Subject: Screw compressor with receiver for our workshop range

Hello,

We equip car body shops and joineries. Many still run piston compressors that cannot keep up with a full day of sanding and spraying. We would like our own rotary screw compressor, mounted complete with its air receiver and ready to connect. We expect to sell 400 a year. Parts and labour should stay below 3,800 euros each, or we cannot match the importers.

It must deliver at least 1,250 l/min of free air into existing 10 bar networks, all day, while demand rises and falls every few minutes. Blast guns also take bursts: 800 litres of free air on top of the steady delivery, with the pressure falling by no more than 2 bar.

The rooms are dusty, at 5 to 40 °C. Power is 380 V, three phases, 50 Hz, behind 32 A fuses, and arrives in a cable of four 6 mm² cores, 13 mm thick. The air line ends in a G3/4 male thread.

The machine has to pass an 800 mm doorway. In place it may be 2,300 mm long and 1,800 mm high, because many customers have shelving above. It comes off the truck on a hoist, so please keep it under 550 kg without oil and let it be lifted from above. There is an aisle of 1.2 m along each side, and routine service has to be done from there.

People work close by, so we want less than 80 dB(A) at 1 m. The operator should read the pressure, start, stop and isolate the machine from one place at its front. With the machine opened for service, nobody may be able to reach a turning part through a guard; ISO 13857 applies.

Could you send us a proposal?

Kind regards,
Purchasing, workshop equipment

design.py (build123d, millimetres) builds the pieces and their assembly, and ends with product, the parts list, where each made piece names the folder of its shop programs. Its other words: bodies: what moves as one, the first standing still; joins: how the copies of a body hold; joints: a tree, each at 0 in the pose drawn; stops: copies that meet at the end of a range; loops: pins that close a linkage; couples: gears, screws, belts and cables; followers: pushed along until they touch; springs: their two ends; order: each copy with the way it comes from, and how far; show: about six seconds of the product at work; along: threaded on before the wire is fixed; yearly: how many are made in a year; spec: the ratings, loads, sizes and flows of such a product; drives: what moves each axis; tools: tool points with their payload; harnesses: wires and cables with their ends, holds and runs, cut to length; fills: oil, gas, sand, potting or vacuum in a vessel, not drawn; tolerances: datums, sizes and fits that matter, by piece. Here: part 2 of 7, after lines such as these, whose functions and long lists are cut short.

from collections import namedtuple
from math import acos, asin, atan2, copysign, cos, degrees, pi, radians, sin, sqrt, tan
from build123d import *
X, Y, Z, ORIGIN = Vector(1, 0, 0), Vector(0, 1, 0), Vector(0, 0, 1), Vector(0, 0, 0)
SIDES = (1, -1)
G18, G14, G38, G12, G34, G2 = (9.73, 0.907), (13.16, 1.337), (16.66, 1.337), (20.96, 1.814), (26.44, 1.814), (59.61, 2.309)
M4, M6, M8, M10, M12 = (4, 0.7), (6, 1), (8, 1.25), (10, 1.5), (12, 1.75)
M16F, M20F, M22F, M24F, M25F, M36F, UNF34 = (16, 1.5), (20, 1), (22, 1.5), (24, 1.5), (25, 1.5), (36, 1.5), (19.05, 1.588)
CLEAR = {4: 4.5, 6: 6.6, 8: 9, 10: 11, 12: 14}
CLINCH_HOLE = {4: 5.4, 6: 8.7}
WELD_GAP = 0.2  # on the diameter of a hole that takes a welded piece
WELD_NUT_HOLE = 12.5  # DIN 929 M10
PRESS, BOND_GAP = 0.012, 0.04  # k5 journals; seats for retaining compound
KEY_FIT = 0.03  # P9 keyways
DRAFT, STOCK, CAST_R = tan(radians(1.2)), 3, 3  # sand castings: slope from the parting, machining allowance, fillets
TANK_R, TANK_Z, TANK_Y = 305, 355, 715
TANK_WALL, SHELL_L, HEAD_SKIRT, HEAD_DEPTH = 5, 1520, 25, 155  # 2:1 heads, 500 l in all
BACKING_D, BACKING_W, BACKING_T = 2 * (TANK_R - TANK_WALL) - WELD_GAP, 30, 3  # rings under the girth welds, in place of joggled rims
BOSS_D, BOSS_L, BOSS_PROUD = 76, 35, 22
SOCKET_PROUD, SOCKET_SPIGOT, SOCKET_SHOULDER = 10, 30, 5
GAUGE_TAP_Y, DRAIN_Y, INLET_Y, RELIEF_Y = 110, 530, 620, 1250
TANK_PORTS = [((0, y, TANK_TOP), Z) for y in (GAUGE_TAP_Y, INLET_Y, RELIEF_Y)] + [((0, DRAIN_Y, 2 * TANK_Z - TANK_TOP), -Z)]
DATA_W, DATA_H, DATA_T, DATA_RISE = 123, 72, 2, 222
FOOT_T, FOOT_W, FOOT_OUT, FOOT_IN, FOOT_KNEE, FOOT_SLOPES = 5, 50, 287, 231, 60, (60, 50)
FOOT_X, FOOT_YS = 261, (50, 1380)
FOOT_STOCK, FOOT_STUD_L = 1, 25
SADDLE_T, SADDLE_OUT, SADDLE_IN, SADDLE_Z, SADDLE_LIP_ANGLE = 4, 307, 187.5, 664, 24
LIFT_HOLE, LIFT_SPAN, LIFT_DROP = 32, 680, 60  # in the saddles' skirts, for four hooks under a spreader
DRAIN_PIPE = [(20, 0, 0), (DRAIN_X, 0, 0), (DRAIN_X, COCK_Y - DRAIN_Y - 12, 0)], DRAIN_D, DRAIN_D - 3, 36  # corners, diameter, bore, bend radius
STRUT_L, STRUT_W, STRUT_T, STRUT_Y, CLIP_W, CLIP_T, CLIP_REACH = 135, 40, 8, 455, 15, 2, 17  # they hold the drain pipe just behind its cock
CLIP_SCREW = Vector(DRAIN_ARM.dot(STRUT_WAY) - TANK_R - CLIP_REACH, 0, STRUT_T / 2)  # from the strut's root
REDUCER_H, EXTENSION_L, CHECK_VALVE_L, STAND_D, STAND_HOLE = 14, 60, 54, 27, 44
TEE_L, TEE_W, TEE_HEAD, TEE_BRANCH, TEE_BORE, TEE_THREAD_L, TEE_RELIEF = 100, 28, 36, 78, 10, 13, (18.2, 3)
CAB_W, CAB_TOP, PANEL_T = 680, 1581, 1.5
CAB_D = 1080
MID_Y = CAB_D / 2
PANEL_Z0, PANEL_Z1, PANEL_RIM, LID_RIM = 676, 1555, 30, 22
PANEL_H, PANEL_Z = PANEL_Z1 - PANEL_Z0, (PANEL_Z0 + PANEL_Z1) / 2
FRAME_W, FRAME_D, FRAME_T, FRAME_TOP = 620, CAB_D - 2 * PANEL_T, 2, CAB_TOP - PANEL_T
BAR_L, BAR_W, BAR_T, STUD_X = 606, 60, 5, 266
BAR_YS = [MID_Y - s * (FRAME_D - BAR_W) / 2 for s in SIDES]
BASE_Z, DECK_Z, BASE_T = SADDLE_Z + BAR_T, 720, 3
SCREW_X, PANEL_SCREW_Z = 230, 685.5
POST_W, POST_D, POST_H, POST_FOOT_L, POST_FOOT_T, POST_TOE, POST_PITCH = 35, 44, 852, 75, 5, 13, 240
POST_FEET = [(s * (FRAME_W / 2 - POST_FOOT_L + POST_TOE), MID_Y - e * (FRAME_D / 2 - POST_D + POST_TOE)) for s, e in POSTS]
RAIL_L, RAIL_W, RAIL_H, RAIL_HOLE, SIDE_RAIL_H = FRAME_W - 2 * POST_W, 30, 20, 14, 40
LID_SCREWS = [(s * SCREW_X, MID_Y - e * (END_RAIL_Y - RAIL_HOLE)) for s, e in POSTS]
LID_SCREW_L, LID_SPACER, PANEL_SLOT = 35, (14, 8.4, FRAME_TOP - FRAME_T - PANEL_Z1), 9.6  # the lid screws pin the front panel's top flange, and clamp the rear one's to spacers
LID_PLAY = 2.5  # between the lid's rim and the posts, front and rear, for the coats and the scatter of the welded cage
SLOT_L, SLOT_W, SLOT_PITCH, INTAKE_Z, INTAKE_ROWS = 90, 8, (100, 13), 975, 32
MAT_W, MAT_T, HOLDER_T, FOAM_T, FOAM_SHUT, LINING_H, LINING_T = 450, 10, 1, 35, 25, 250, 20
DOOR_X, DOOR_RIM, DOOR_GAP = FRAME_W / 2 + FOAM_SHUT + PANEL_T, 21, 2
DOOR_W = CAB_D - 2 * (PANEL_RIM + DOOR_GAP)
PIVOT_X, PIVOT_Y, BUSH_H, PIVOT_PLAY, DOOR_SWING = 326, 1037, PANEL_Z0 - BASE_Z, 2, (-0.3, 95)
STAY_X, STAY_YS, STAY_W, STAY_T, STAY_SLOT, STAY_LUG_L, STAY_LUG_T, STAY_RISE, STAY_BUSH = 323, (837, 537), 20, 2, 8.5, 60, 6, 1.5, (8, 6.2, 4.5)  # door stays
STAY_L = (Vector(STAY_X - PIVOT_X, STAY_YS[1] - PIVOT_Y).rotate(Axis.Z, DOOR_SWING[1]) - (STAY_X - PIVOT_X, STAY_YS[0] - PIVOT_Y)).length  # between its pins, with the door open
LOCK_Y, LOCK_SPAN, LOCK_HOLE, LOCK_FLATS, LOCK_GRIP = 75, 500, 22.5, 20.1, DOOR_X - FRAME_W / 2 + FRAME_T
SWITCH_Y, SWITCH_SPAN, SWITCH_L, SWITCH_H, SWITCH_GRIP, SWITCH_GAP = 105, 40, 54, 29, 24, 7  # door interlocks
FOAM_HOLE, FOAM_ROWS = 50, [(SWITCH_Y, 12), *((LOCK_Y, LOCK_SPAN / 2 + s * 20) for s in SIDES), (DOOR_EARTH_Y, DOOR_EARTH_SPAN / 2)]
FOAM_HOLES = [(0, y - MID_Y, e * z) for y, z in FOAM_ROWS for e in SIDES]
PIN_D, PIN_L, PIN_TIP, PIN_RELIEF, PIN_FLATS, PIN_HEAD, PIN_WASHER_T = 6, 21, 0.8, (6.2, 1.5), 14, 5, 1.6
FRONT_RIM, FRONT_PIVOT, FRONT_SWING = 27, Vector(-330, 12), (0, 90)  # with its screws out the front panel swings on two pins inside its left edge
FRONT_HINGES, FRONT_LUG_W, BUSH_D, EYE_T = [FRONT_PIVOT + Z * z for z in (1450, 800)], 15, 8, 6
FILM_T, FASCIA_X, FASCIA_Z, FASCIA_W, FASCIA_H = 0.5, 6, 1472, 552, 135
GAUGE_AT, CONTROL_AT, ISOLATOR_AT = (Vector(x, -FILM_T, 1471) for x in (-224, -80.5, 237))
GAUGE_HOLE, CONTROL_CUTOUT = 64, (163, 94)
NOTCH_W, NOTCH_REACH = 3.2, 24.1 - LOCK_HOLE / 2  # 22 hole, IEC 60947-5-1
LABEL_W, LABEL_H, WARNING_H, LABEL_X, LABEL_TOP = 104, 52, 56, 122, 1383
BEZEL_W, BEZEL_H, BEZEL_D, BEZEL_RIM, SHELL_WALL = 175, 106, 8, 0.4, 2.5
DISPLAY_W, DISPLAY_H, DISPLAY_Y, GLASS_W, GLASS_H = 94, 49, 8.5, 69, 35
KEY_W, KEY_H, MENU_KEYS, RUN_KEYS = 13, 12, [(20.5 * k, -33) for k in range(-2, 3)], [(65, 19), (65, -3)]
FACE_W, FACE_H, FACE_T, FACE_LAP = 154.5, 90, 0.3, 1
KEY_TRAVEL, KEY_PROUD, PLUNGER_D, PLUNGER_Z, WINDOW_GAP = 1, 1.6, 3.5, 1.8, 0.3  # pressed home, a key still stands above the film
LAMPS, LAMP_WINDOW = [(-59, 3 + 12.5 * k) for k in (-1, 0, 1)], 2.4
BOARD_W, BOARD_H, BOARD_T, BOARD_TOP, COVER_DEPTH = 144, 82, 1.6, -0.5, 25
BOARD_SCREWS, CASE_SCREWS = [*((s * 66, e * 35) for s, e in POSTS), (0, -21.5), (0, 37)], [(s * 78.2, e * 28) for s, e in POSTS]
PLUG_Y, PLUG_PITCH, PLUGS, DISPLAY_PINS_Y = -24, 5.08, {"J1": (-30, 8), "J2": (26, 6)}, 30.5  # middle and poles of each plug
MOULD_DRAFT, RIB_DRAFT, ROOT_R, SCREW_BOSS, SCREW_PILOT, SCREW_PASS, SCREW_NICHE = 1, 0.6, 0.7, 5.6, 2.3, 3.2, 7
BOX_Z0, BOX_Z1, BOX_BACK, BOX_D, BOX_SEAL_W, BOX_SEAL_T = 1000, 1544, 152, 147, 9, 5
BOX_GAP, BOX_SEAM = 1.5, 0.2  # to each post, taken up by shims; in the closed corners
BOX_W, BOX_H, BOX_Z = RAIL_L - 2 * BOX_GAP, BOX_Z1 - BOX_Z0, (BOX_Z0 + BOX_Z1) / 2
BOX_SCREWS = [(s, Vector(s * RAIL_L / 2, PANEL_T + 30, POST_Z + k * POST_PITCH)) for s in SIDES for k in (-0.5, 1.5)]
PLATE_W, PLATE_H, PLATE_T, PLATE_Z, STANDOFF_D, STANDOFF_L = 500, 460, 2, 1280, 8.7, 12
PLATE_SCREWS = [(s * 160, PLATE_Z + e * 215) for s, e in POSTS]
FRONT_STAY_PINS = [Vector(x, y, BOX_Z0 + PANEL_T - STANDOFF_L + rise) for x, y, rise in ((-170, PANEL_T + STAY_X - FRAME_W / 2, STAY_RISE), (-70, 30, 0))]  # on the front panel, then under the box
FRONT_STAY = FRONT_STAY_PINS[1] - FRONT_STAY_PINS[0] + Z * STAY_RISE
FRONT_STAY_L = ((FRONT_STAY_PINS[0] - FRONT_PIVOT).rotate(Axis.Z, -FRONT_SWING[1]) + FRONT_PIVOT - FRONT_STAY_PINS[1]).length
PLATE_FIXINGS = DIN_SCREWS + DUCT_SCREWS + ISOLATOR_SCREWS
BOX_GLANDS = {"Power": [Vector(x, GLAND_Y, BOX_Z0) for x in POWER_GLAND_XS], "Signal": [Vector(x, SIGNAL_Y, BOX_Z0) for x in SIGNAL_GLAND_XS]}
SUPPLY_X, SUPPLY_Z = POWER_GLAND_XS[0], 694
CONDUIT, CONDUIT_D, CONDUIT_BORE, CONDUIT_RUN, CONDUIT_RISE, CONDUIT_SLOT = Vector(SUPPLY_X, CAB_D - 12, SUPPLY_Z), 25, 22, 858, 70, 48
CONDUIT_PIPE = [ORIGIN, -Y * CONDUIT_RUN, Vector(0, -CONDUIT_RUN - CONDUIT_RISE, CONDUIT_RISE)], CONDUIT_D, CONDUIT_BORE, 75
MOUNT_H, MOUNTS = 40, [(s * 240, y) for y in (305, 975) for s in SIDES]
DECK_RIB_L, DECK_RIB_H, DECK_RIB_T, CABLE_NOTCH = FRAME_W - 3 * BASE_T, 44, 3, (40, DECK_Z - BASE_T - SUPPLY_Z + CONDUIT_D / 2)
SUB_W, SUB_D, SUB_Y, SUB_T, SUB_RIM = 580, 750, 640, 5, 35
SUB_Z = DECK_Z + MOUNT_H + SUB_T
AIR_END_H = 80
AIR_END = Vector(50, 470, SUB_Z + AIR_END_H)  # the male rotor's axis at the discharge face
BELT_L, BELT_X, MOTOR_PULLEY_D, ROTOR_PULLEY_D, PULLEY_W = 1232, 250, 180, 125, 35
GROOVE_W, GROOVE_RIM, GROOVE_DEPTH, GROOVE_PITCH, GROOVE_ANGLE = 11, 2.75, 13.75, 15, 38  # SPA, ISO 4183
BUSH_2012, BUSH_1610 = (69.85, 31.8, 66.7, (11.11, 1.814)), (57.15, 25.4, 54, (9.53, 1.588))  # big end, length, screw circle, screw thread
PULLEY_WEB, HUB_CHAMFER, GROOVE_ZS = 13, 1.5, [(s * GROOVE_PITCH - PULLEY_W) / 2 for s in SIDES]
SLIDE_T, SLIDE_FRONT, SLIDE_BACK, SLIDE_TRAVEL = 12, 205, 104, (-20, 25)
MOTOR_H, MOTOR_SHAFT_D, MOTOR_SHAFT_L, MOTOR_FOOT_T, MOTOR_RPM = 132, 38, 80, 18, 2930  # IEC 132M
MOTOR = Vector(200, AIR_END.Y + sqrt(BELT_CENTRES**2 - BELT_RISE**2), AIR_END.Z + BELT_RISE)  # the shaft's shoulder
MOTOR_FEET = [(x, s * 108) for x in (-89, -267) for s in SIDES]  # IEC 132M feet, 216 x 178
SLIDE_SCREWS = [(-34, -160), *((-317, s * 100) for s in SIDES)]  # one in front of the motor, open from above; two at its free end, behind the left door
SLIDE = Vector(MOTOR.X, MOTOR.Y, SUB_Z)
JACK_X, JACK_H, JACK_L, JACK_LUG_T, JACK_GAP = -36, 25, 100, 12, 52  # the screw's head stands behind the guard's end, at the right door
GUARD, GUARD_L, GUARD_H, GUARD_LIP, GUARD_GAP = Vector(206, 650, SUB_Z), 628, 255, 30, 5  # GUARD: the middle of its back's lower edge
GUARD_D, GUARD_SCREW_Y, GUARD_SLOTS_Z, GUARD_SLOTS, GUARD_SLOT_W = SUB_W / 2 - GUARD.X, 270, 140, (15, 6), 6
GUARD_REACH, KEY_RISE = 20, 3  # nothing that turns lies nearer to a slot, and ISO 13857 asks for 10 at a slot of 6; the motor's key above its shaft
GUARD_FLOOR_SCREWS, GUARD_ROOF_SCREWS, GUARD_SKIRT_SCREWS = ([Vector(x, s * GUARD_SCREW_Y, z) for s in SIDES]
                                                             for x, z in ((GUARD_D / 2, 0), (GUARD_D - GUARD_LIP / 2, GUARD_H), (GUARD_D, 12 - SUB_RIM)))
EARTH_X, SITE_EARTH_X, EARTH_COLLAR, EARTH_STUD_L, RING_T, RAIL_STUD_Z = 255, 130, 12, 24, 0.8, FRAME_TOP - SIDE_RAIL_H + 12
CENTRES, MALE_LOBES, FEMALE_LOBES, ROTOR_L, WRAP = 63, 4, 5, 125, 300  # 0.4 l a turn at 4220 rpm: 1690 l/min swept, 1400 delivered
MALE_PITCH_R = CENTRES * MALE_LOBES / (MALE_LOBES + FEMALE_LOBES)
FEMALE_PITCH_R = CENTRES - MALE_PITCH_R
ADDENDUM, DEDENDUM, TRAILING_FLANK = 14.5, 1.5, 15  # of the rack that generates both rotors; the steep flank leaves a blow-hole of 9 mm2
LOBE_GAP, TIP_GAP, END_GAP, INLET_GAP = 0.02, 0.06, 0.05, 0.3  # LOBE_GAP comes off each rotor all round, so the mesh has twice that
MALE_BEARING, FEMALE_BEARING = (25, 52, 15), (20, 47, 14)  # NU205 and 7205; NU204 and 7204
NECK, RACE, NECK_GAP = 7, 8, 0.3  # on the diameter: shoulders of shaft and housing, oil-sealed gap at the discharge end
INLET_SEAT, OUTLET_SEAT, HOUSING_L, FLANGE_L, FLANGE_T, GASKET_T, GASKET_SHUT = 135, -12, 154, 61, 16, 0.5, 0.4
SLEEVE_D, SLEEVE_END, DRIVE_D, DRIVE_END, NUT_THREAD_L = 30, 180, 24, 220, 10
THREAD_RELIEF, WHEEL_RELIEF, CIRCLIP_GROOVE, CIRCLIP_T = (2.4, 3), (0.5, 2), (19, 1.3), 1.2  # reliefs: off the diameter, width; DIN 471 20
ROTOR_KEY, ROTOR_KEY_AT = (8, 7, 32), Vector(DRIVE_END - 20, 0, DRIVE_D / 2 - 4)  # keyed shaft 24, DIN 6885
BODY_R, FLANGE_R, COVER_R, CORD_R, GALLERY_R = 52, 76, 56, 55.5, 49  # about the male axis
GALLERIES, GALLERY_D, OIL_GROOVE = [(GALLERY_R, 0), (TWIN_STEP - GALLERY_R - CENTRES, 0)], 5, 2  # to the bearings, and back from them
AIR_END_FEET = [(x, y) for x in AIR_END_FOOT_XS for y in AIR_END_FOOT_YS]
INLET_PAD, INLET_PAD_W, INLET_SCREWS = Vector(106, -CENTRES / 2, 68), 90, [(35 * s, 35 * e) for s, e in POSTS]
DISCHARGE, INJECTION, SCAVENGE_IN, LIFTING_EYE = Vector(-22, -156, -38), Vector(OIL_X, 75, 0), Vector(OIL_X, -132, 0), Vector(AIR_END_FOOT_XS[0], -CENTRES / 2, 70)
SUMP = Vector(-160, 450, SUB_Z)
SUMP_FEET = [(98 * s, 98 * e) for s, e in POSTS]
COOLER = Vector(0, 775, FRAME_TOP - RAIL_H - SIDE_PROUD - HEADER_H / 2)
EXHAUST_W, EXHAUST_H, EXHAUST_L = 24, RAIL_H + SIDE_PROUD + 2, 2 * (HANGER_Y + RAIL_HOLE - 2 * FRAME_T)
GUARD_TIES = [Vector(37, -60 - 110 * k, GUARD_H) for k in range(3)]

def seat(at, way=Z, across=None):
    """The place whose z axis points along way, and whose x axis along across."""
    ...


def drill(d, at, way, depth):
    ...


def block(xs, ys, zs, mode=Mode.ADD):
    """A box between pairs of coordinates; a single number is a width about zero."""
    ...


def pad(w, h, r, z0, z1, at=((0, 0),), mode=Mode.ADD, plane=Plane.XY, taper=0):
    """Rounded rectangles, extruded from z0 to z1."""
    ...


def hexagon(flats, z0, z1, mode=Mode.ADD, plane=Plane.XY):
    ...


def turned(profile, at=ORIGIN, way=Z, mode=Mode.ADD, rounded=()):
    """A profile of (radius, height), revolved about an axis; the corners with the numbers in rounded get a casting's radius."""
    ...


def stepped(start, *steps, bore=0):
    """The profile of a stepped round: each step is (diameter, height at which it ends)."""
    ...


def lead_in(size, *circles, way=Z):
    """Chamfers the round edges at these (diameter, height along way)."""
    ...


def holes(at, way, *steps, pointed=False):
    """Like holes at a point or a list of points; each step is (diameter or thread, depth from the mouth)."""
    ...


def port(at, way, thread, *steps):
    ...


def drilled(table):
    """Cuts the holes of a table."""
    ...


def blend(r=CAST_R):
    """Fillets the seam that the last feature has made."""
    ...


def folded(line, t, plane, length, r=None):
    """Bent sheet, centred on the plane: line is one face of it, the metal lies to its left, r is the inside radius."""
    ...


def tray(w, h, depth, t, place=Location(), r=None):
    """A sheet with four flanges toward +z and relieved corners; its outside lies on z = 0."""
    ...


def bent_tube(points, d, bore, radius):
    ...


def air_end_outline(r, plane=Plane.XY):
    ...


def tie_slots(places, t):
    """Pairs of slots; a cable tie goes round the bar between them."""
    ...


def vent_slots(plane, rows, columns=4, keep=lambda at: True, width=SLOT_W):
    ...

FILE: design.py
# Receiver

def make_shell():
    with BuildPart() as shell:
        with BuildSketch(Plane.XZ):
            Circle(TANK_R)
            Circle(TANK_R - TANK_WALL, mode=Mode.SUBTRACT)
        extrude(amount=SHELL_L / 2, both=True)
        for (_, y, _), way in TANK_PORTS:
            drill(SOCKET_SPIGOT + WELD_GAP, (0, y - TANK_Y, 0), way, TANK_R + 1)
    return shell.part


def dome(inside, outside, skirt, place=Location()):
    """The head's form between two offsets from its outer face; the rim lies on z = 0."""
    with BuildSketch(Plane(place * Plane.XZ.location)) as half:
        with Locations((0, skirt)):
            Ellipse(TANK_R + outside, HEAD_DEPTH + outside)
            Ellipse(TANK_R + inside, HEAD_DEPTH + inside, mode=Mode.SUBTRACT)
        with Locations(((BOSS_D + WELD_GAP) / 2, skirt)):
            Rectangle(TANK_R, TANK_R, align=Align.MIN, mode=Mode.INTERSECT)
        if skirt:
            with Locations((TANK_R + inside, 0)):
                Rectangle(outside - inside, skirt, align=Align.MIN)
    revolve(half.sketch, Axis.Z.located(place))


def make_head():
    with BuildPart() as head:
        dome(-TANK_WALL, 0, HEAD_SKIRT)
    return head.part


def make_backing_ring():
    with BuildPart() as ring:
        turned(stepped(-BACKING_W / 2, (BACKING_D, BACKING_W / 2), bore=BACKING_D - 2 * BACKING_T))
    return ring.part


def data_plate_seat():
    """The middle of the data plate on the dome, from the middle of the dome's equator."""
    angle = asin(DATA_RISE / TANK_R)
    return seat((0, DATA_RISE, HEAD_DEPTH * cos(angle)), Vector(0, HEAD_DEPTH * sin(angle), TANK_R * cos(angle)).normalized())


def make_data_plate():
    with BuildPart() as plate:
        dome(0, DATA_T, 0, data_plate_seat().inverse())
        with BuildSketch():
            SlotOverall(DATA_W, DATA_H)
        extrude(amount=20, both=True, mode=Mode.INTERSECT)
    return plate.part


def make_head_boss():
    """G2 port; its face lies on z = 0."""
    with BuildPart() as boss:
        turned(stepped(-BOSS_L, (BOSS_D, 0), bore=G2[0]))
    return boss.part


def weld_socket(thread, spigot, proud, wall):
    """A threaded port with a shoulder and a spigot through the wall; its face lies on z = 0."""
    with BuildPart() as socket:
        turned(stepped(-proud - wall, (spigot, -proud), (spigot + SOCKET_SHOULDER, 0), bore=thread[0]))
    return socket.part


def make_tank_socket():
    return weld_socket(G12, SOCKET_SPIGOT, SOCKET_PROUD, TANK_WALL)


def foot_lines():
    """Outer and inner face of a right foot's strap about its stud; each leg runs on past the shell's face."""
    axis = Vector(-FOOT_X, TANK_Z)
    heel, toe, knee = Vector(FOOT_IN - FOOT_X, 0), Vector(FOOT_OUT - FOOT_X, 0), Vector(FOOT_OUT - FOOT_X, FOOT_KNEE)
    ends, insides = [], []
    for start, slope, side in ((heel, FOOT_SLOPES[1], -1), (knee, FOOT_SLOPES[0], 1)):
        way = Vector(-cos(radians(slope)), sin(radians(slope)))
        inside = start + Z.cross(way) * (side * FOOT_T)
        reach = FOOT_STOCK + max((axis - p).dot(way) - sqrt(TANK_R**2 - (axis - p).cross(way).length ** 2) for p in (start, inside))
        ends.append(start + way * reach)
        insides.append((inside, way))
    return [ends[0], heel, toe, knee, ends[1]], insides


def foot_strap():
    with BuildPart() as strap:
        folded(foot_lines()[0], FOOT_T, Plane.XZ, FOOT_W)
        drill(M12[0], ORIGIN, Z, FOOT_T)
    return strap.part


def make_foot():
    """Both legs are coped to the shell, so that their welds have no root gap."""
    with BuildPart() as foot:
        add(foot_strap())
        drill(2 * TANK_R, (-FOOT_X, -FOOT_W / 2, TANK_Z), Y, FOOT_W)
    return foot.part


def make_foot_web():
    inner_start, outer_start = 52, 42  # along each leg, to the web's lower edge
    (a, way_a), (b, way_b) = foot_lines()[1]
    with BuildPart() as web:
        with BuildSketch(Plane.XZ):
            Polygon(a + way_a * inner_start, b + way_b * outer_start, b + way_b * 140, a + way_a * 140, align=None)
            with Locations((-FOOT_X, TANK_Z)):
                Circle(TANK_R, mode=Mode.SUBTRACT)
        extrude(amount=FOOT_T / 2, both=True)
    return web.part


def make_saddle():
    """The right saddle, about the middle of its stud line; the lip and the skirt's edge are welded to the shell."""
    lip_out, lip_in = 17, 13
    a, axis, skirt = radians(SADDLE_LIP_ANGLE), Vector(-STUD_X, TANK_Z - SADDLE_Z), SADDLE_OUT - SADDLE_T
    touch, along = axis + Vector(sin(a), cos(a)) * TANK_R, Vector(cos(a), -sin(a))
    with BuildPart() as saddle:
        folded([touch - along * lip_in, touch + along * lip_out, (SADDLE_IN - STUD_X, -SADDLE_T), (skirt - STUD_X, -SADDLE_T),
                axis + Vector(skirt, sqrt(TANK_R**2 - skirt**2))], SADDLE_T, Plane.XZ, FRAME_D)
        drill(CLEAR[12], [(0, y - MID_Y, 0) for y in BAR_YS], -Z, SADDLE_T)
        drill(LIFT_HOLE, [(skirt - STUD_X, s * LIFT_SPAN / 2, -LIFT_DROP) for s in SIDES], X, SADDLE_T)
    return saddle.part


def make_drain_pipe():
    """From the elbow under the shell, at the origin, to the cock behind the right front foot."""
    with BuildPart() as pipe:
        bent_tube(*DRAIN_PIPE)
    return pipe.part


def make_drain_strut():
    """A flat bar that stands square on the shell, at x = 0."""
    with BuildPart() as strut:
        block((0, STRUT_L), STRUT_W, STRUT_T)
        fillet(strut.edges().filter_by(Axis.Z).group_by(Axis.X)[-1], 8)
        drill(M6[0], CLIP_SCREW, -Z, STRUT_T)
    return strut.part


TEE_HOLES = {"sensor port": port(Z * TEE_L, -Z, G14), "gauge port": port((-TEE_W / 2, 0, TEE_BRANCH), X, G18)}


def make_gauge_tee():
    """It brings the receiver's pressure up through the deck; thread sealant lets it be set with its branch to the left."""
    with BuildPart() as tee:
        turned(stepped(-TEE_THREAD_L, (G12[0], -TEE_RELIEF[1]), (TEE_RELIEF[0], 0), (STAND_D, TEE_L - TEE_HEAD)))
        lead_in(1, (G12[0], -TEE_THREAD_L))
        block(TEE_W, TEE_W, (TEE_L - TEE_HEAD, TEE_L))
        drill(TEE_BORE, Z * TEE_L, -Z, TEE_L + TEE_THREAD_L)
        drilled(TEE_HOLES)
    return tee.part


# Cabinet frame

def make_base():
    """The deck's top lies on z = 0."""
    h, half, lip, relief = DECK_Z - BASE_Z, FRAME_W / 2, 30, 4 * BASE_T
    with BuildPart() as base:
        folded([(half - lip, -h), (half, -h), (half, 0), (-half, 0), (-half, -h), (lip - half, -h)], BASE_T, Plane.XZ, FRAME_D - relief)
        folded([(FRAME_D / 2, -h), (FRAME_D / 2, 0), (-FRAME_D / 2, 0), (-FRAME_D / 2, -h)], BASE_T, Plane.YZ, FRAME_W - relief)
        drill(WELD_NUT_HOLE, [(x, y - MID_Y, 0) for x, y in POST_FEET + MOUNTS], -Z, BASE_T)
        drill(STAND_HOLE, [(0, y - MID_Y, 0) for y in (GAUGE_TAP_Y, INLET_Y)], -Z, BASE_T)
        with BuildSketch():
            with Locations((SUPPLY_X, CONDUIT.Y - CONDUIT_RUN - (DECK_Z - BASE_T - SUPPLY_Z) - MID_Y)):
                SlotOverall(CONDUIT_SLOT, CONDUIT_D + WELD_GAP, rotation=90)
        extrude(amount=-BASE_T, mode=Mode.SUBTRACT)
        drill(M25F[0] + 0.5, (SUPPLY_X, FRAME_D / 2, SUPPLY_Z - DECK_Z), -Y, BASE_T)
        for e in SIDES:
            drill(CLINCH_HOLE[6], [(s * SCREW_X, e * FRAME_D / 2, PANEL_SCREW_Z - DECK_Z) for s in SIDES], Y * -e, BASE_T)
    return base.part


def make_deck_rib():
    """Its upper edge lies on z = 0; the corners clear the base's bends, and the supply conduit lies in the notch."""
    with BuildPart() as rib:
        block(DECK_RIB_L, DECK_RIB_T, (-DECK_RIB_H, 0))
        chamfer(rib.edges().filter_by(Axis.Y), 2 * BASE_T)
        pad(CABLE_NOTCH[0], 2 * CABLE_NOTCH[1], 10, -DECK_RIB_T, DECK_RIB_T, [(SUPPLY_X, 0)], Mode.SUBTRACT, Plane.XZ)
    return rib.part


def make_supply_conduit():
    """A cable pushed in at the rear gland, at the origin, comes up through the deck under the electrical box."""
    with BuildPart() as conduit:
        bent_tube(*CONDUIT_PIPE)
    return conduit.part


def make_base_bar():
    with BuildPart() as bar:
        block(BAR_L, BAR_W, (0, BAR_T))
        drill(M10[0], [(s * STUD_X, 0, 0) for s in SIDES], Z, BAR_T)
    return bar.part


def make_post():
    """A channel with its web on y = 0; turned end for end it serves on the other side."""
    with BuildPart() as post:
        folded([(-POST_W / 2, POST_D), (-POST_W / 2, 0), (POST_W / 2, 0), (POST_W / 2, POST_D)], FRAME_T, Plane.XY, POST_H)
        drill(CLINCH_HOLE[6], [(0, BOX_SCREWS[0][1].Y - PANEL_T, (k - 1.5) * POST_PITCH) for k in range(4)], -X, POST_W)
    return post.part


def make_post_foot():
    """About its screw, which stands clear of the post for a spanner; turned over it serves on the other side."""
    with BuildPart() as foot:
        block((-POST_TOE, POST_FOOT_L - POST_TOE), (POST_TOE - POST_D, POST_TOE), POST_FOOT_T)
        fillet(foot.edges().filter_by(Axis.Z).group_by(Axis.X)[0], 5)
        drill(CLEAR[10] + 1, (0, 0, -POST_FOOT_T / 2), Z, POST_FOOT_T)
    return foot.part


def make_cross_rail():
    """An angle with its heel on the x axis: two carry the lid, two upside down the cooler."""
    with BuildPart() as rail:
        folded([(RAIL_W, 0), (0, 0), (0, -RAIL_H)], FRAME_T, Plane.YZ, RAIL_L)
        drill(CLINCH_HOLE[6], [(s * SCREW_X, RAIL_HOLE, 0) for s in SIDES], -Z, FRAME_T)
    return rail.part


def make_side_rail():
    with BuildPart() as rail:
        folded([(POST_W / 2, -SIDE_RAIL_H), (POST_W / 2, 0), (-POST_W / 2, 0), (-POST_W / 2, -SIDE_RAIL_H)], FRAME_T, Plane.XZ, FRAME_D - 2 * POST_D)
    return rail.part


def make_hinge_lug():
    """About its pin: the -x edge is welded to the base bar, or the -y edge to a post."""
    nose = 10
    with BuildPart() as lug:
        block((BAR_L / 2 - PIVOT_X, nose), (FRAME_W / 2 - PIVOT_X, nose), BAR_T)
        fillet(lug.edges().filter_by(Axis.Z), 2)
        drill(M8[0], (0, 0, -BAR_T / 2), Z, BAR_T)
    return lug.part


def make_front_lug():
    """About its pin, with its top on z = 0; the square end is welded to the left front post."""
    with BuildPart() as lug:
        with BuildSketch():
            Circle(FRONT_LUG_W / 2)
            Rectangle(-FRAME_W / 2 - FRONT_PIVOT.X, FRONT_LUG_W, align=(Align.MIN, Align.CENTER))
            Circle(M8[0] / 2, mode=Mode.SUBTRACT)
        extrude(amount=-BAR_T)
    return lug.part


def make_hinge_pin():
    """It is screwed into its lug with thread lock."""
    shoulder = -BAR_T - PIN_WASHER_T
    with BuildPart() as pin:
        turned(stepped(-PIN_L, (PIN_D, shoulder), (M8[0], -PIN_RELIEF[1]), (PIN_RELIEF[0], 0)))
        turned([(PIN_D / 2, shoulder), (PIN_D, shoulder), (PIN_D, shoulder + PIN_D / 2)], mode=Mode.SUBTRACT)  # the thread's lead-in
        chamfer(pin.edges().filter_by(GeomType.CIRCLE).sort_by(Axis.Z)[0], PIN_TIP)
        hexagon(PIN_FLATS, 0, PIN_HEAD)
    return pin.part


# Panels, doors and linings

def screw_slots(plane, places, rotation):
    """Slots for M6 screws, through a sheet that lies under the plane."""
    with BuildSketch(plane) as slots:
        with Locations(*places):
            SlotOverall(PANEL_SLOT, CLEAR[6], rotation=rotation)
    extrude(slots.sketch, -PANEL_T, mode=Mode.SUBTRACT)


def end_panel(rim):
    """Face on y = 0, flanges toward +y. The lid screws hold its top flange; the slots below take up the cage's height."""
    half, top, bend, top_flange = CAB_W / 2, PANEL_H / 2, 2 * PANEL_T, RAIL_L - 6
    folded([(-half, rim), (-half, 0), (half, 0), (half, rim)], PANEL_T, Plane.XY, PANEL_H)
    block(top_flange + 2 * bend, (0, PANEL_T), (top - bend - 1, top), Mode.SUBTRACT)
    folded([(PANEL_RIM, top), (0, top), (0, top - 2 * bend)], PANEL_T, Plane.YZ, top_flange)
    screw_slots(Plane.XZ, [(s * SCREW_X, PANEL_SCREW_Z - PANEL_Z) for s in SIDES], 90)


def instrument_holes(origin):
    """Gauge, controller and isolator, through a piece whose origin lies at this point of the front."""
    gauge, control, isolator = (p - Vector(origin) - Y for p in (GAUGE_AT, CONTROL_AT, ISOLATOR_AT))
    drill(GAUGE_HOLE, gauge, Y, 5)
    drill(LOCK_HOLE, isolator, Y, 5)
    block((isolator.X - NOTCH_W / 2, isolator.X + NOTCH_W / 2), 6, (isolator.Z, isolator.Z + NOTCH_REACH), Mode.SUBTRACT)
    pad(*CONTROL_CUTOUT, 2, -3, 3, [(control.X, control.Z)], Mode.SUBTRACT, Plane.XZ)


def make_front_panel():
    """It hangs on its hinges, and its top flange swings clear under the lid's rim; the tips of the front lid screws stand in its slots."""
    with BuildPart() as panel:
        end_panel(FRONT_RIM)
        screw_slots(Plane.XY.offset(PANEL_H / 2), LID_SCREWS[:2], 0)
        instrument_holes((0, 0, PANEL_Z))
    return panel.part


def make_panel_eye():
    """About its bush; it is welded into the front panel's left corner."""
    with BuildPart() as eye:
        block((PANEL_T - CAB_W / 2 - FRONT_PIVOT.X, 10), (PANEL_T - FRONT_PIVOT.Y, 12), (0, EYE_T))
        fillet(eye.edges().filter_by(Axis.Z), 2)
        drill(BUSH_D, ORIGIN, Z, EYE_T)
    return eye.part


def make_rear_panel():
    with BuildPart() as panel:
        end_panel(PANEL_RIM)
        drill(CLINCH_HOLE[6], [(x, y, PANEL_H / 2) for x, y in LID_SCREWS[:2]], -Z, PANEL_T)
        vent_slots(Plane(seat((0, 0, INTAKE_Z - PANEL_Z), -Y)), INTAKE_ROWS)
        pad(84, 72, 3, -3, 3, [(-(SUPPLY_X + SITE_EARTH_X) / 2, -PANEL_H / 2)], Mode.SUBTRACT, Plane.XZ)  # round the supply gland and the site's earth stud
    return panel.part


def make_mat_holder():
    """A Z strip with its step on z = 0. Three are spot-welded outside the rear panel, and the mat slides out upward."""
    with BuildPart() as holder:
        folded([(0, 20), (0, 0), (MAT_T - 1, 0), (MAT_T - 1, -15)], HOLDER_T, Plane.YZ, MAT_W - 50)
    return holder.part


def make_filter_mat():
    with BuildPart() as mat:
        block(MAT_W, (0, MAT_T), MAT_W)
    return mat.part


def make_lid():
    with BuildPart() as lid:
        tray(CAB_W, CAB_D + 2 * LID_PLAY, LID_RIM, PANEL_T, seat(ORIGIN, -Z))
        screw_slots(Plane.XY, [(x, y - MID_Y) for x, y in LID_SCREWS], 90)
        vent_slots(Plane(seat((0, COOLER.Y - MID_Y, 0))), 33)
    return lid.part


def make_door():
    """The right door, face on x = 0; upside down it is the left one."""
    with BuildPart() as door:
        tray(DOOR_W, PANEL_H, DOOR_RIM, PANEL_T, seat(ORIGIN, -X))
        drill(BUSH_D, (PIVOT_X - DOOR_X, PIVOT_Y - MID_Y, -PANEL_H / 2), Z, PANEL_H)
        drill(CLEAR[6], (STAY_X - DOOR_X, STAY_YS[1] - MID_Y, -PANEL_H / 2), Z, PANEL_H)  # for the tip of the stay's screw
        for e in SIDES:
            with BuildSketch(Plane(seat((0, LOCK_Y - MID_Y, e * LOCK_SPAN / 2), -X))):
                Circle(LOCK_HOLE / 2)
                Rectangle(LOCK_FLATS, LOCK_FLATS, mode=Mode.INTERSECT)
            extrude(amount=PANEL_T, mode=Mode.SUBTRACT)
    return door.part


def make_door_foam():
    """The posts, base and side rail squeeze it as the door's seal; the holes free the cams, the switch and the earth stud."""
    with BuildPart() as foam:
        block((-FOAM_T, 0), DOOR_W - 8, PANEL_H - 8)
        drill(FOAM_HOLE, FOAM_HOLES, -X, FOAM_T)
    return foam.part


def make_stay_lug():
    """About its pin: the -x edge is welded to the base or the front panel, or, turned round, the top to a door's lower rim."""
    with BuildPart() as lug:
        pad(STAY_W, STAY_LUG_L, 2, 0, STAY_LUG_T, [((FRAME_W + STAY_W) / 2 - STAY_X, 0)])
        drill(M6[0], ORIGIN, Z, STAY_LUG_T)
    return lug.part


def slotted_stay(shut, opened):
    """It turns on a pin at the origin; the other pin runs in the slot, between these distances."""
    near, far = shut - 3, opened - (STAY_SLOT - STAY_BUSH[0]) / 2
    with BuildPart() as stay:
        with BuildSketch():
            SlotCenterPoint((0, -far / 2), (0, 2), STAY_W)
            SlotCenterPoint((0, -(near + far) / 2), (0, -near), STAY_SLOT, mode=Mode.SUBTRACT)
            Circle(STAY_SLOT / 2, mode=Mode.SUBTRACT)
        extrude(amount=STAY_T)
    return stay.part


def make_door_stay():
    """It stops the door short of the rear panel."""
    return slotted_stay(STAY_YS[0] - STAY_YS[1], STAY_L)


def make_front_stay():
    """It stops the front panel before its wires are taut."""
    return slotted_stay(FRONT_STAY.length, FRONT_STAY_L)


def make_lining():
    """One size serves under the lid, below the electrical box and above the intake."""
    with BuildPart() as foam:
        block(RAIL_L - 10, LINING_H, (0, LINING_T))
    return foam.part


def make_exhaust_baffle():
    """Foam between the lid and a row of headers; with the cooler's rails, two of them keep the hot air from coming back."""
    with BuildPart() as foam:
        block(EXHAUST_W, EXHAUST_L, (-EXHAUST_H, 0))
    return foam.part


def make_fascia():
    with BuildPart() as fascia:
        pad(FASCIA_W, FASCIA_H, 9, 0, FILM_T, plane=Plane.XZ)
        instrument_holes((FASCIA_X, 0, FASCIA_Z))
    return fascia.part


def sticker(height):
    """Origin in the middle of its upper edge."""
    with BuildPart() as label:
        pad(LABEL_W, height, 3, 0, FILM_T, [(0, -height / 2)])
    return label.part


def make_label():
    return sticker(LABEL_H)


def make_warning_label():
    return sticker(WARNING_H)


# Controller: z points at the operator, from the fascia's face

def moulded_posts(d, places, root, tip, taper=RIB_DRAFT, mode=Mode.ADD):
    """Round posts, or holes, with draft from their root."""
    with BuildSketch(Plane.XY.offset(root)) as outline:
        with Locations(*places):
            Circle(d / 2)
    extrude(outline.sketch, tip - root, taper=taper, mode=mode)


def make_bezel():
    inside, rim, rib_y = BEZEL_D - SHELL_WALL, 9, CONTROL_CUTOUT[1] / 2 - 1
    with BuildPart() as bezel:
        pad(BEZEL_W, BEZEL_H, 4, 0, BEZEL_D + BEZEL_RIM, taper=MOULD_DRAFT)
        fillet(bezel.edges().group_by(Axis.Z)[-1], 3)
        pad(BEZEL_W - 2 * rim, BEZEL_H - 1.5 * rim, 2, BEZEL_D + BEZEL_RIM, BEZEL_D, mode=Mode.SUBTRACT, taper=30)
        fillet(bezel.edges().filter_by_position(Axis.Z, BEZEL_D - 0.01, BEZEL_D + 0.01).filter_by(Plane.XY), ROOT_R)
        pad(BEZEL_W - 2 * SHELL_WALL, BEZEL_H - 2 * SHELL_WALL, 2, 0, inside, mode=Mode.SUBTRACT, taper=MOULD_DRAFT)
        fillet(bezel.edges().filter_by_position(Axis.Z, inside - 0.01, inside + 0.01), 1)
        moulded_posts(SCREW_BOSS, BOARD_SCREWS, inside, BOARD_TOP)
        moulded_posts(SCREW_BOSS, CASE_SCREWS, inside, -FILM_T - PANEL_T)
        pad(40, 1.5, 0.5, inside, -3, [(0, s * rib_y) for s in SIDES], taper=RIB_DRAFT)  # they centre it in the cut-out
        fillet([edge for root in bezel.faces().filter_by(Plane.XY).filter_by_position(Axis.Z, inside - 0.01, inside + 0.01)[0].inner_wires() for edge in root.edges()], ROOT_R)
        moulded_posts(SCREW_PILOT, BOARD_SCREWS + CASE_SCREWS, -FILM_T - PANEL_T, inside + 0.5, mode=Mode.SUBTRACT)
        pad(DISPLAY_W + 2 * WINDOW_GAP, DISPLAY_H + 2 * WINDOW_GAP, 1, inside, BEZEL_D, [(0, DISPLAY_Y)], Mode.SUBTRACT, taper=MOULD_DRAFT)
        pad(KEY_W + 2 * WINDOW_GAP, KEY_H + 2 * WINDOW_GAP, 2 + WINDOW_GAP, inside, BEZEL_D, MENU_KEYS + RUN_KEYS, Mode.SUBTRACT, taper=MOULD_DRAFT)
        drill(3.4, [(x, y, inside) for x, y in LAMPS], Z, SHELL_WALL)
    return bezel.part


def cover_outline(inset, z):
    """The controller cover's wall, with a niche for each screw."""
    with BuildSketch(Plane.XY.offset(z)) as outline:
        RectangleRounded(BEZEL_W - 4 - 2 * inset, BEZEL_H - 4 - 2 * inset, 5 - inset)
        for x, y in CASE_SCREWS:
            SlotCenterPoint((1.2 * x, y), (x, y), SCREW_NICHE + 2 * inset, mode=Mode.SUBTRACT)
        fillet([corner for corner in outline.vertices() if abs(corner.X) > CASE_SCREWS[0][0] + 1 and abs(corner.Y) < BOARD_H / 2], 4 - inset)
    return outline.sketch


def make_controller_cover():
    """Its rim bears on the back of the front panel, so its screws clamp the controller in the cut-out."""
    rim, back = -FILM_T - PANEL_T, -COVER_DEPTH - SHELL_WALL
    with BuildPart() as cover:
        pad(BEZEL_W - 1, BEZEL_H - 1, 6.5, rim, rim - SHELL_WALL, taper=MOULD_DRAFT)
        extrude(cover_outline(0, rim), back - rim, taper=MOULD_DRAFT)
        blend(ROOT_R)
        fillet(cover.edges().group_by(Axis.Z)[0], 3)
        extrude(cover_outline(SHELL_WALL, rim), -COVER_DEPTH - rim, taper=MOULD_DRAFT, mode=Mode.SUBTRACT)
        fillet(cover.edges().filter_by_position(Axis.Z, -COVER_DEPTH - 0.01, 0.01 - COVER_DEPTH), ROOT_R)
        drill(SCREW_PASS, [(x, y, rim) for x, y in CASE_SCREWS], -Z, SHELL_WALL)
        for x, poles in PLUGS.values():
            pad(poles * PLUG_PITCH + 6, 22, 2, -COVER_DEPTH, back, [(x, PLUG_Y)], Mode.SUBTRACT, taper=MOULD_DRAFT)
    return cover.part


def make_key():
    """Its collar, under z = 0, lies behind the bezel's wall; the pin in its hollow stands on the switch."""
    top, wall = SHELL_WALL + KEY_PROUD, 1.5
    with BuildPart() as key:
        pad(KEY_W, KEY_H, 2, 0, top, taper=MOULD_DRAFT)
        fillet(key.edges().group_by(Axis.Z)[-1], 0.6)
        pad(KEY_W + 2, KEY_H + 2, 2, -1, 0, taper=MOULD_DRAFT)
        pad(KEY_W - 2 * wall, KEY_H - 2 * wall, 1, -1, top - wall, mode=Mode.SUBTRACT, taper=MOULD_DRAFT)
        moulded_posts(2, [(0, 0)], top - wall, -1)
        fillet(key.edges().filter_by_position(Axis.Z, top - wall - 0.01, top - wall + 0.01), ROOT_R)
    return key.part


def make_face_film():
    """It is stuck on the bezel and laps over the display and the lamps; the keys pass clear through it, and their collars shut the gaps from behind."""
    with BuildPart() as film:
        pad(FACE_W, FACE_H, 2, 0, FACE_T)
        pad(DISPLAY_W - 2 * FACE_LAP, DISPLAY_H - 2 * FACE_LAP, 1, 0, FACE_T, [(0, DISPLAY_Y)], Mode.SUBTRACT)
        pad(KEY_W + 4 * WINDOW_GAP, KEY_H + 4 * WINDOW_GAP, 2 + 2 * WINDOW_GAP, 0, FACE_T, MENU_KEYS + RUN_KEYS, Mode.SUBTRACT)
        drill(LAMP_WINDOW, [(x, y, 0) for x, y in LAMPS], Z, FACE_T)
    return film.part


def make_controller_board():
    """The side with the keys and the display lies on z = 0; the parts stand on the other."""
    with BuildPart() as board:
        pad(BOARD_W, BOARD_H, 2, 0, BOARD_T)
        drill(SCREW_PASS, [(x, -y, 0) for x, y in BOARD_SCREWS], Z, BOARD_T)
    return board.part


# Electrical box

def make_electrical_box():
    """Its back lies on y = 0; the front panel closes it. Roof and floor lap over the sides, and seam sealer fills the corners."""
    origin, walls = Vector(0, BOX_BACK, BOX_Z), (-BOX_D, -3 * PANEL_T)
    with BuildPart() as box:
        tray(BOX_W, BOX_H, BOX_D, PANEL_T, seat(ORIGIN, -Y))
        for s in SIDES:
            block(BOX_W, walls, (s * BOX_H / 2, s * (BOX_H / 2 - PANEL_T)))
            block((s * BOX_W / 2, s * (BOX_W / 2 - PANEL_T)), walls, BOX_H - 2 * (PANEL_T + BOX_SEAM))
        for s, at in BOX_SCREWS:
            drill(CLEAR[6] + 1, at - origin, X * -s, BOX_GAP + PANEL_T)
        drill(STANDOFF_D, FRONT_STAY_PINS[1] - origin, Z, STANDOFF_L)
        for s in SIDES:
            drill(CLINCH_HOLE[4], [Vector(s * BOX_W / 2, SWITCH_Y, PANEL_Z + e * SWITCH_SPAN / 2) - origin for e in SIDES], X * -s, PANEL_T)
        drill(STANDOFF_D, [(x, 0, z - BOX_Z) for x, z in PLATE_SCREWS], -Y, PANEL_T)
        for thread, kind in ((M25F, "Power"), (M16F, "Signal")):
            drill(thread[0] + 0.5, [at - origin for at in BOX_GLANDS[kind]], Z, PANEL_T)
    return box.part


def make_mounting_plate():
    with BuildPart() as plate:
        pad(PLATE_W, PLATE_H, 4, -PLATE_T, 0, plane=Plane.XZ)
        drill(CLEAR[6], [(x, 0, z - PLATE_Z) for x, z in PLATE_SCREWS], Y, PLATE_T)
        drill(CLINCH_HOLE[4], [(x, 0, z - PLATE_Z) for x, z in PLATE_FIXINGS], Y, PLATE_T)
    return plate.part


# Subframe and belt drive

SUB_SCREWS = [at + p for at, holes in ((SLIDE, SLIDE_SCREWS), (AIR_END - Z * AIR_END_H, AIR_END_FEET), (SUMP, SUMP_FEET)) for p in holes]

def make_subframe():
    """Its top lies on z = 0."""
    with BuildPart() as frame:
        tray(SUB_W, SUB_D, SUB_RIM, SUB_T, seat(ORIGIN, -Z))
        for d, places in ((CLEAR[10], MOUNTS), (WELD_NUT_HOLE, SUB_SCREWS)):
            drill(d, [(x, y - SUB_Y, 0) for x, y, *_ in places], -Z, SUB_T)
        drill(70, (0, INLET_Y - SUB_Y, 0), -Z, SUB_T)  # round the receiver's check valve
        for places, way in ((GUARD_FLOOR_SCREWS, -Z), (GUARD_SKIRT_SCREWS, -X)):
            drill(M6[0], [GUARD + p - (0, SUB_Y, SUB_Z) for p in places], way, SUB_T)
    return frame.part


def make_motor_slide():
    """Origin under the motor's shaft shoulder. IEC 132M base."""
    with BuildPart() as slide:
        block((-340, -62), 284, (0, SLIDE_T))
        block((-80, -10), (-SLIDE_FRONT, SLIDE_BACK), (0, SLIDE_T))
        fillet(slide.edges().filter_by(Axis.Z), 8)
        drill(M10[0], [(x, y, 0) for x, y in MOTOR_FEET], Z, SLIDE_T)
        with BuildSketch():
            with Locations(*[(x, y - sum(SLIDE_TRAVEL) / 2) for x, y in SLIDE_SCREWS]):
                SlotOverall(SLIDE_TRAVEL[1] - SLIDE_TRAVEL[0] + M10[0], 10.4, rotation=90)
        extrude(amount=SLIDE_T, mode=Mode.SUBTRACT)
    return slide.part


def make_slide_lug():
    with BuildPart() as lug:
        block(40, (0, JACK_LUG_T), (SLIDE_T - JACK_H, 16))
        drill(M12[0], ORIGIN, Y, JACK_LUG_T)
    return lug.part


def make_tension_lug():
    with BuildPart() as lug:
        block(40, (-JACK_LUG_T, 0), (-JACK_H, 16))
        drill(12.5, ORIGIN, -Y, JACK_LUG_T)
    return lug.part


def taper(big, length):
    """The profile of a taper bush or hub, 8 degrees included, big end on z = 0."""
    return [(0, 0), (0, -length), (big / 2 - length * tan(radians(4)), -length), (big / 2, 0)]


def half_holes(bush):
    """Two screws in the hub's threads draw the bush in; one in the third hole jacks it out."""
    *_, circle, thread = bush
    return {"bush screws": holes([(s * circle / 2, 0, 0) for s in SIDES], -Z, (thread, round(2 * thread[0] + 4)), (round(thread[0] - thread[1], 1), PULLEY_W + 1), pointed=True),
            "jacking hole": holes((0, circle / 2, 0), -Z, (round(thread[0] + 0.4, 1), round(2 * thread[0] - 2)))}


def groove_half(rise):
    """Half the width of an SPA groove, this far above its datum circle."""
    return GROOVE_W / 2 + rise * tan(radians(GROOVE_ANGLE / 2))


def pulley_recesses(datum_d, bush):
    """Both sides of the web, as cast, where there is room between hub and rim."""
    hub_r, rim_r = bush[0] / 2 + 16, datum_d / 2 + GROOVE_RIM - GROOVE_DEPTH - 8
    for s in SIDES if rim_r - hub_r > 10 else ():
        face, web = s * (PULLEY_W / 2 + STOCK) - PULLEY_W / 2, (s * PULLEY_WEB - PULLEY_W) / 2
        turned([(hub_r, face), (hub_r + 2, web), (rim_r - 2, web), (rim_r, face)], mode=Mode.SUBTRACT)
        fillet(edges().filter_by(GeomType.CIRCLE).filter_by_position(Axis.Z, web - 0.01, web + 0.01), 4)


def pulley(datum_d, bush):
    """Two SPA grooves on a taper hub; the outer face lies on z = 0."""
    r, floor = datum_d / 2, GROOVE_RIM - GROOVE_DEPTH
    with BuildPart() as wheel:
        turned(stepped(-PULLEY_W, (datum_d + 2 * GROOVE_RIM, 0)))
        pulley_recesses(datum_d, bush)
        for z in GROOVE_ZS:
            turned([(r + rise, z + s * groove_half(rise)) for rise, s in ((floor, -1), (4, -1), (4, 1), (floor, 1))], mode=Mode.SUBTRACT)
        *_, (small, z), big = taper(bush[0], PULLEY_W - HUB_CHAMFER)
        turned([(0, 0), (0, -PULLEY_W), (small + HUB_CHAMFER, -PULLEY_W), (small, z), big], mode=Mode.SUBTRACT)
        drilled(half_holes(bush))
    return wheel.part


def make_motor_pulley():
    return pulley(MOTOR_PULLEY_D, BUSH_2012)


def make_rotor_pulley():
    return pulley(ROTOR_PULLEY_D, BUSH_1610)


def make_guard_case():
    """It stands round both pulleys, open toward the door; the seal cover passes through its back, and the motor's shaft travels in the slot."""
    air_end, motor = AIR_END - GUARD, MOTOR - GUARD
    with BuildPart() as case:
        tray(GUARD_L, GUARD_H, GUARD_D - 2 * PANEL_T, PANEL_T, seat(Z * GUARD_H / 2, X))
        with BuildSketch(Plane.YZ) as openings:
            with Locations((air_end.Y, air_end.Z)):
                add(air_end_outline(COVER_R + GUARD_GAP))
            with Locations((motor.Y + sum(SLIDE_TRAVEL) / 2, motor.Z)):
                SlotCenterToCenter(SLIDE_TRAVEL[1] - SLIDE_TRAVEL[0], MOTOR_SHAFT_D + 2 * (GUARD_GAP + KEY_RISE))
        extrude(openings.sketch, PANEL_T, dir=X, mode=Mode.SUBTRACT)
        drill(CLEAR[6] + 1, GUARD_FLOOR_SCREWS, Z, PANEL_T)
        drill(CLINCH_HOLE[6], GUARD_ROOF_SCREWS, -Z, PANEL_T)
        tie_slots(GUARD_TIES, PANEL_T)
    return case.part


def make_guard_cover():
    """Its lip lies on the case and its skirt on the subframe; it keeps hands from the belts while they run down, and is blank over the motor shaft's whole travel."""
    shaft, reach = MOTOR - GUARD + (0, sum(SLIDE_TRAVEL) / 2, -GUARD_SLOTS_Z), MOTOR_SHAFT_D / 2 + KEY_RISE + GUARD_REACH
    along, across = reach + (SLIDE_TRAVEL[1] - SLIDE_TRAVEL[0] + SLOT_L) / 2, reach + GUARD_SLOT_W / 2
    with BuildPart() as cover:
        folded([(GUARD_D - GUARD_LIP, GUARD_H), (GUARD_D, GUARD_H), (GUARD_D, -SUB_RIM)], PANEL_T, Plane.XZ, GUARD_L)
        vent_slots(Plane(seat((GUARD_D, 0, GUARD_SLOTS_Z), X)), *GUARD_SLOTS, lambda at: abs(at.X - shaft.Y) > along or abs(at.Y - shaft.Z) > across, GUARD_SLOT_W)
        for places, way in ((GUARD_ROOF_SCREWS, Z), (GUARD_SKIRT_SCREWS, X)):
            drill(CLEAR[6] + 1, places, way, PANEL_T)
    return cover.part


# Air end: x runs from the discharge face toward the pulley

def rack_tooth(count=24):
    """One tooth of the rack that generates both rotors, as (along, height, angle of the flank): a steep trailing and a long leading flank."""
    trim = TIP_GAP - LOBE_GAP
    pitch, depth, points = 2 * pi * MALE_PITCH_R / MALE_LOBES, ADDENDUM + DEDENDUM - 2 * trim, []
    for width, crest, root in ((TRAILING_FLANK - pitch, -14, -9), (TRAILING_FLANK, 11, 5)):  # cubic curves and the lengths of their end tangents
        for k in range(count):
            t = k / count if width > 0 else 1 - k / count
            along = 3 * (1 - t) ** 2 * t * crest + 3 * (1 - t) * t * t * (width - root) + t**3 * width
            run = 3 * (1 - t) ** 2 * crest + 6 * (1 - t) * t * (width - root - crest) + 3 * t * t * root
            points.append((along, ADDENDUM - trim - depth * t * t * (3 - 2 * t), atan2(-copysign(6 * depth * t * (1 - t), run), abs(run))))
    return points


def rotor_lobes(lobes, pitch_r, side):
    """The helical body: side is 1 for the left-handed male, -1 for the right-handed female. A lobe and a flute meet on the line of centres at x = 0."""
    points = []
    for lobe in range(lobes):
        for along, height, flank in rack_tooth():
            along, height = along + side * LOBE_GAP * sin(flank), height - side * LOBE_GAP * cos(flank)
            contact = -height * tan(flank)  # where the flank's normal passes through the pitch point
            roll = side * ((along - contact) / pitch_r + 2 * pi * lobe / lobes)
            points.append(Vector(-side * pitch_r - height, -contact).rotate(Axis.Z, degrees(roll)))
    ways = [(b - a).normalized() for a, b in zip(points[-1:] + points, points[1:] + points[:1])]
    step = len(points) // lobes // 4
    section = Wire([Edge.make_spline((points * 2)[k:k + step + 1], [ways[k], (ways * 2)[k + step]], scale=False) for k in range(0, len(points), step)])
    twist = -side * WRAP * MALE_LOBES / lobes
    add(Solid.extrude_linear_with_rotation(Plane.YZ.offset(END_GAP) * Face(section), (END_GAP, 0, 0), X * (ROTOR_L - END_GAP), twist))


def rotor_shaft(bearing, inlet_steps):
    """The locknut's thread, the ground journals with their reliefs, and the necks; the inlet end's steps follow."""
    d, _, width = bearing
    nut, (undercut, relief), (tip, end) = OUTLET_SEAT - 3 * width, WHEEL_RELIEF, inlet_steps[-1]
    with BuildPart() as shaft:
        turned(stepped(nut - NUT_THREAD_L, (d, nut - 1), (d - THREAD_RELIEF[0], nut - 1 + THREAD_RELIEF[1]), (d + PRESS, OUTLET_SEAT - relief), (d - undercut, OUTLET_SEAT),
                       (d + NECK, INLET_SEAT), (d - undercut, INLET_SEAT + relief), *inlet_steps), way=X)
        lead_in(1, (d, nut - NUT_THREAD_L), (tip, end), way=X)
        lead_in(0.4, (d + PRESS, nut - 1 + THREAD_RELIEF[1]), (d - BOND_GAP, SLEEVE_END), way=X)
    return shaft.part


def male_shaft():
    d, _, width = MALE_BEARING
    return rotor_shaft(MALE_BEARING, [(d + PRESS, INLET_SEAT + width), (d - BOND_GAP, SLEEVE_END), (DRIVE_D, DRIVE_END)])


def female_shaft():
    d, clip = FEMALE_BEARING[0] + PRESS, INLET_SEAT + FEMALE_BEARING[2]
    return rotor_shaft(FEMALE_BEARING, [(d, clip), (CIRCLIP_GROOVE[0], clip + CIRCLIP_GROOVE[1]), (d, clip + 5)])


def make_male_rotor():
    width, height, length = ROTOR_KEY
    with BuildPart() as rotor:
        add(male_shaft())
        with BuildSketch(Plane(ROTOR_KEY_AT)):
            SlotOverall(length, width - KEY_FIT)
        extrude(amount=height, mode=Mode.SUBTRACT)
        rotor_lobes(MALE_LOBES, MALE_PITCH_R, 1)
    return rotor.part


def make_female_rotor():
    with BuildPart() as rotor:
        add(female_shaft())
        rotor_lobes(FEMALE_LOBES, FEMALE_PITCH_R, -1)
    return rotor.part


def on_face(x, places):
    return [Vector(x, y, z) for y, z in places]


# Oil enters at the injection port and feeds the rotors and, through a jet at each end of the gallery, the bearings and the seal.
# The second gallery drains the bearing rooms into the first closed flute, and the scavenge line joins it through a third jet.
JETS = [(Vector(0, *GALLERIES[0]), X), (Vector(HOUSING_L, *GALLERIES[0]), -X), (SCAVENGE_IN + Y * 12, Y)]
HOUSING_PADS = [(INLET_PAD, Z, INLET_PAD_W + 10), (INJECTION, Y, 42), (SCAVENGE_IN, -Y, 42)]  # middle, way and width of each facing
HOUSING_FACES = [(ORIGIN, -X), (X * HOUSING_L, X), (-Z * AIR_END_H, -Z)]
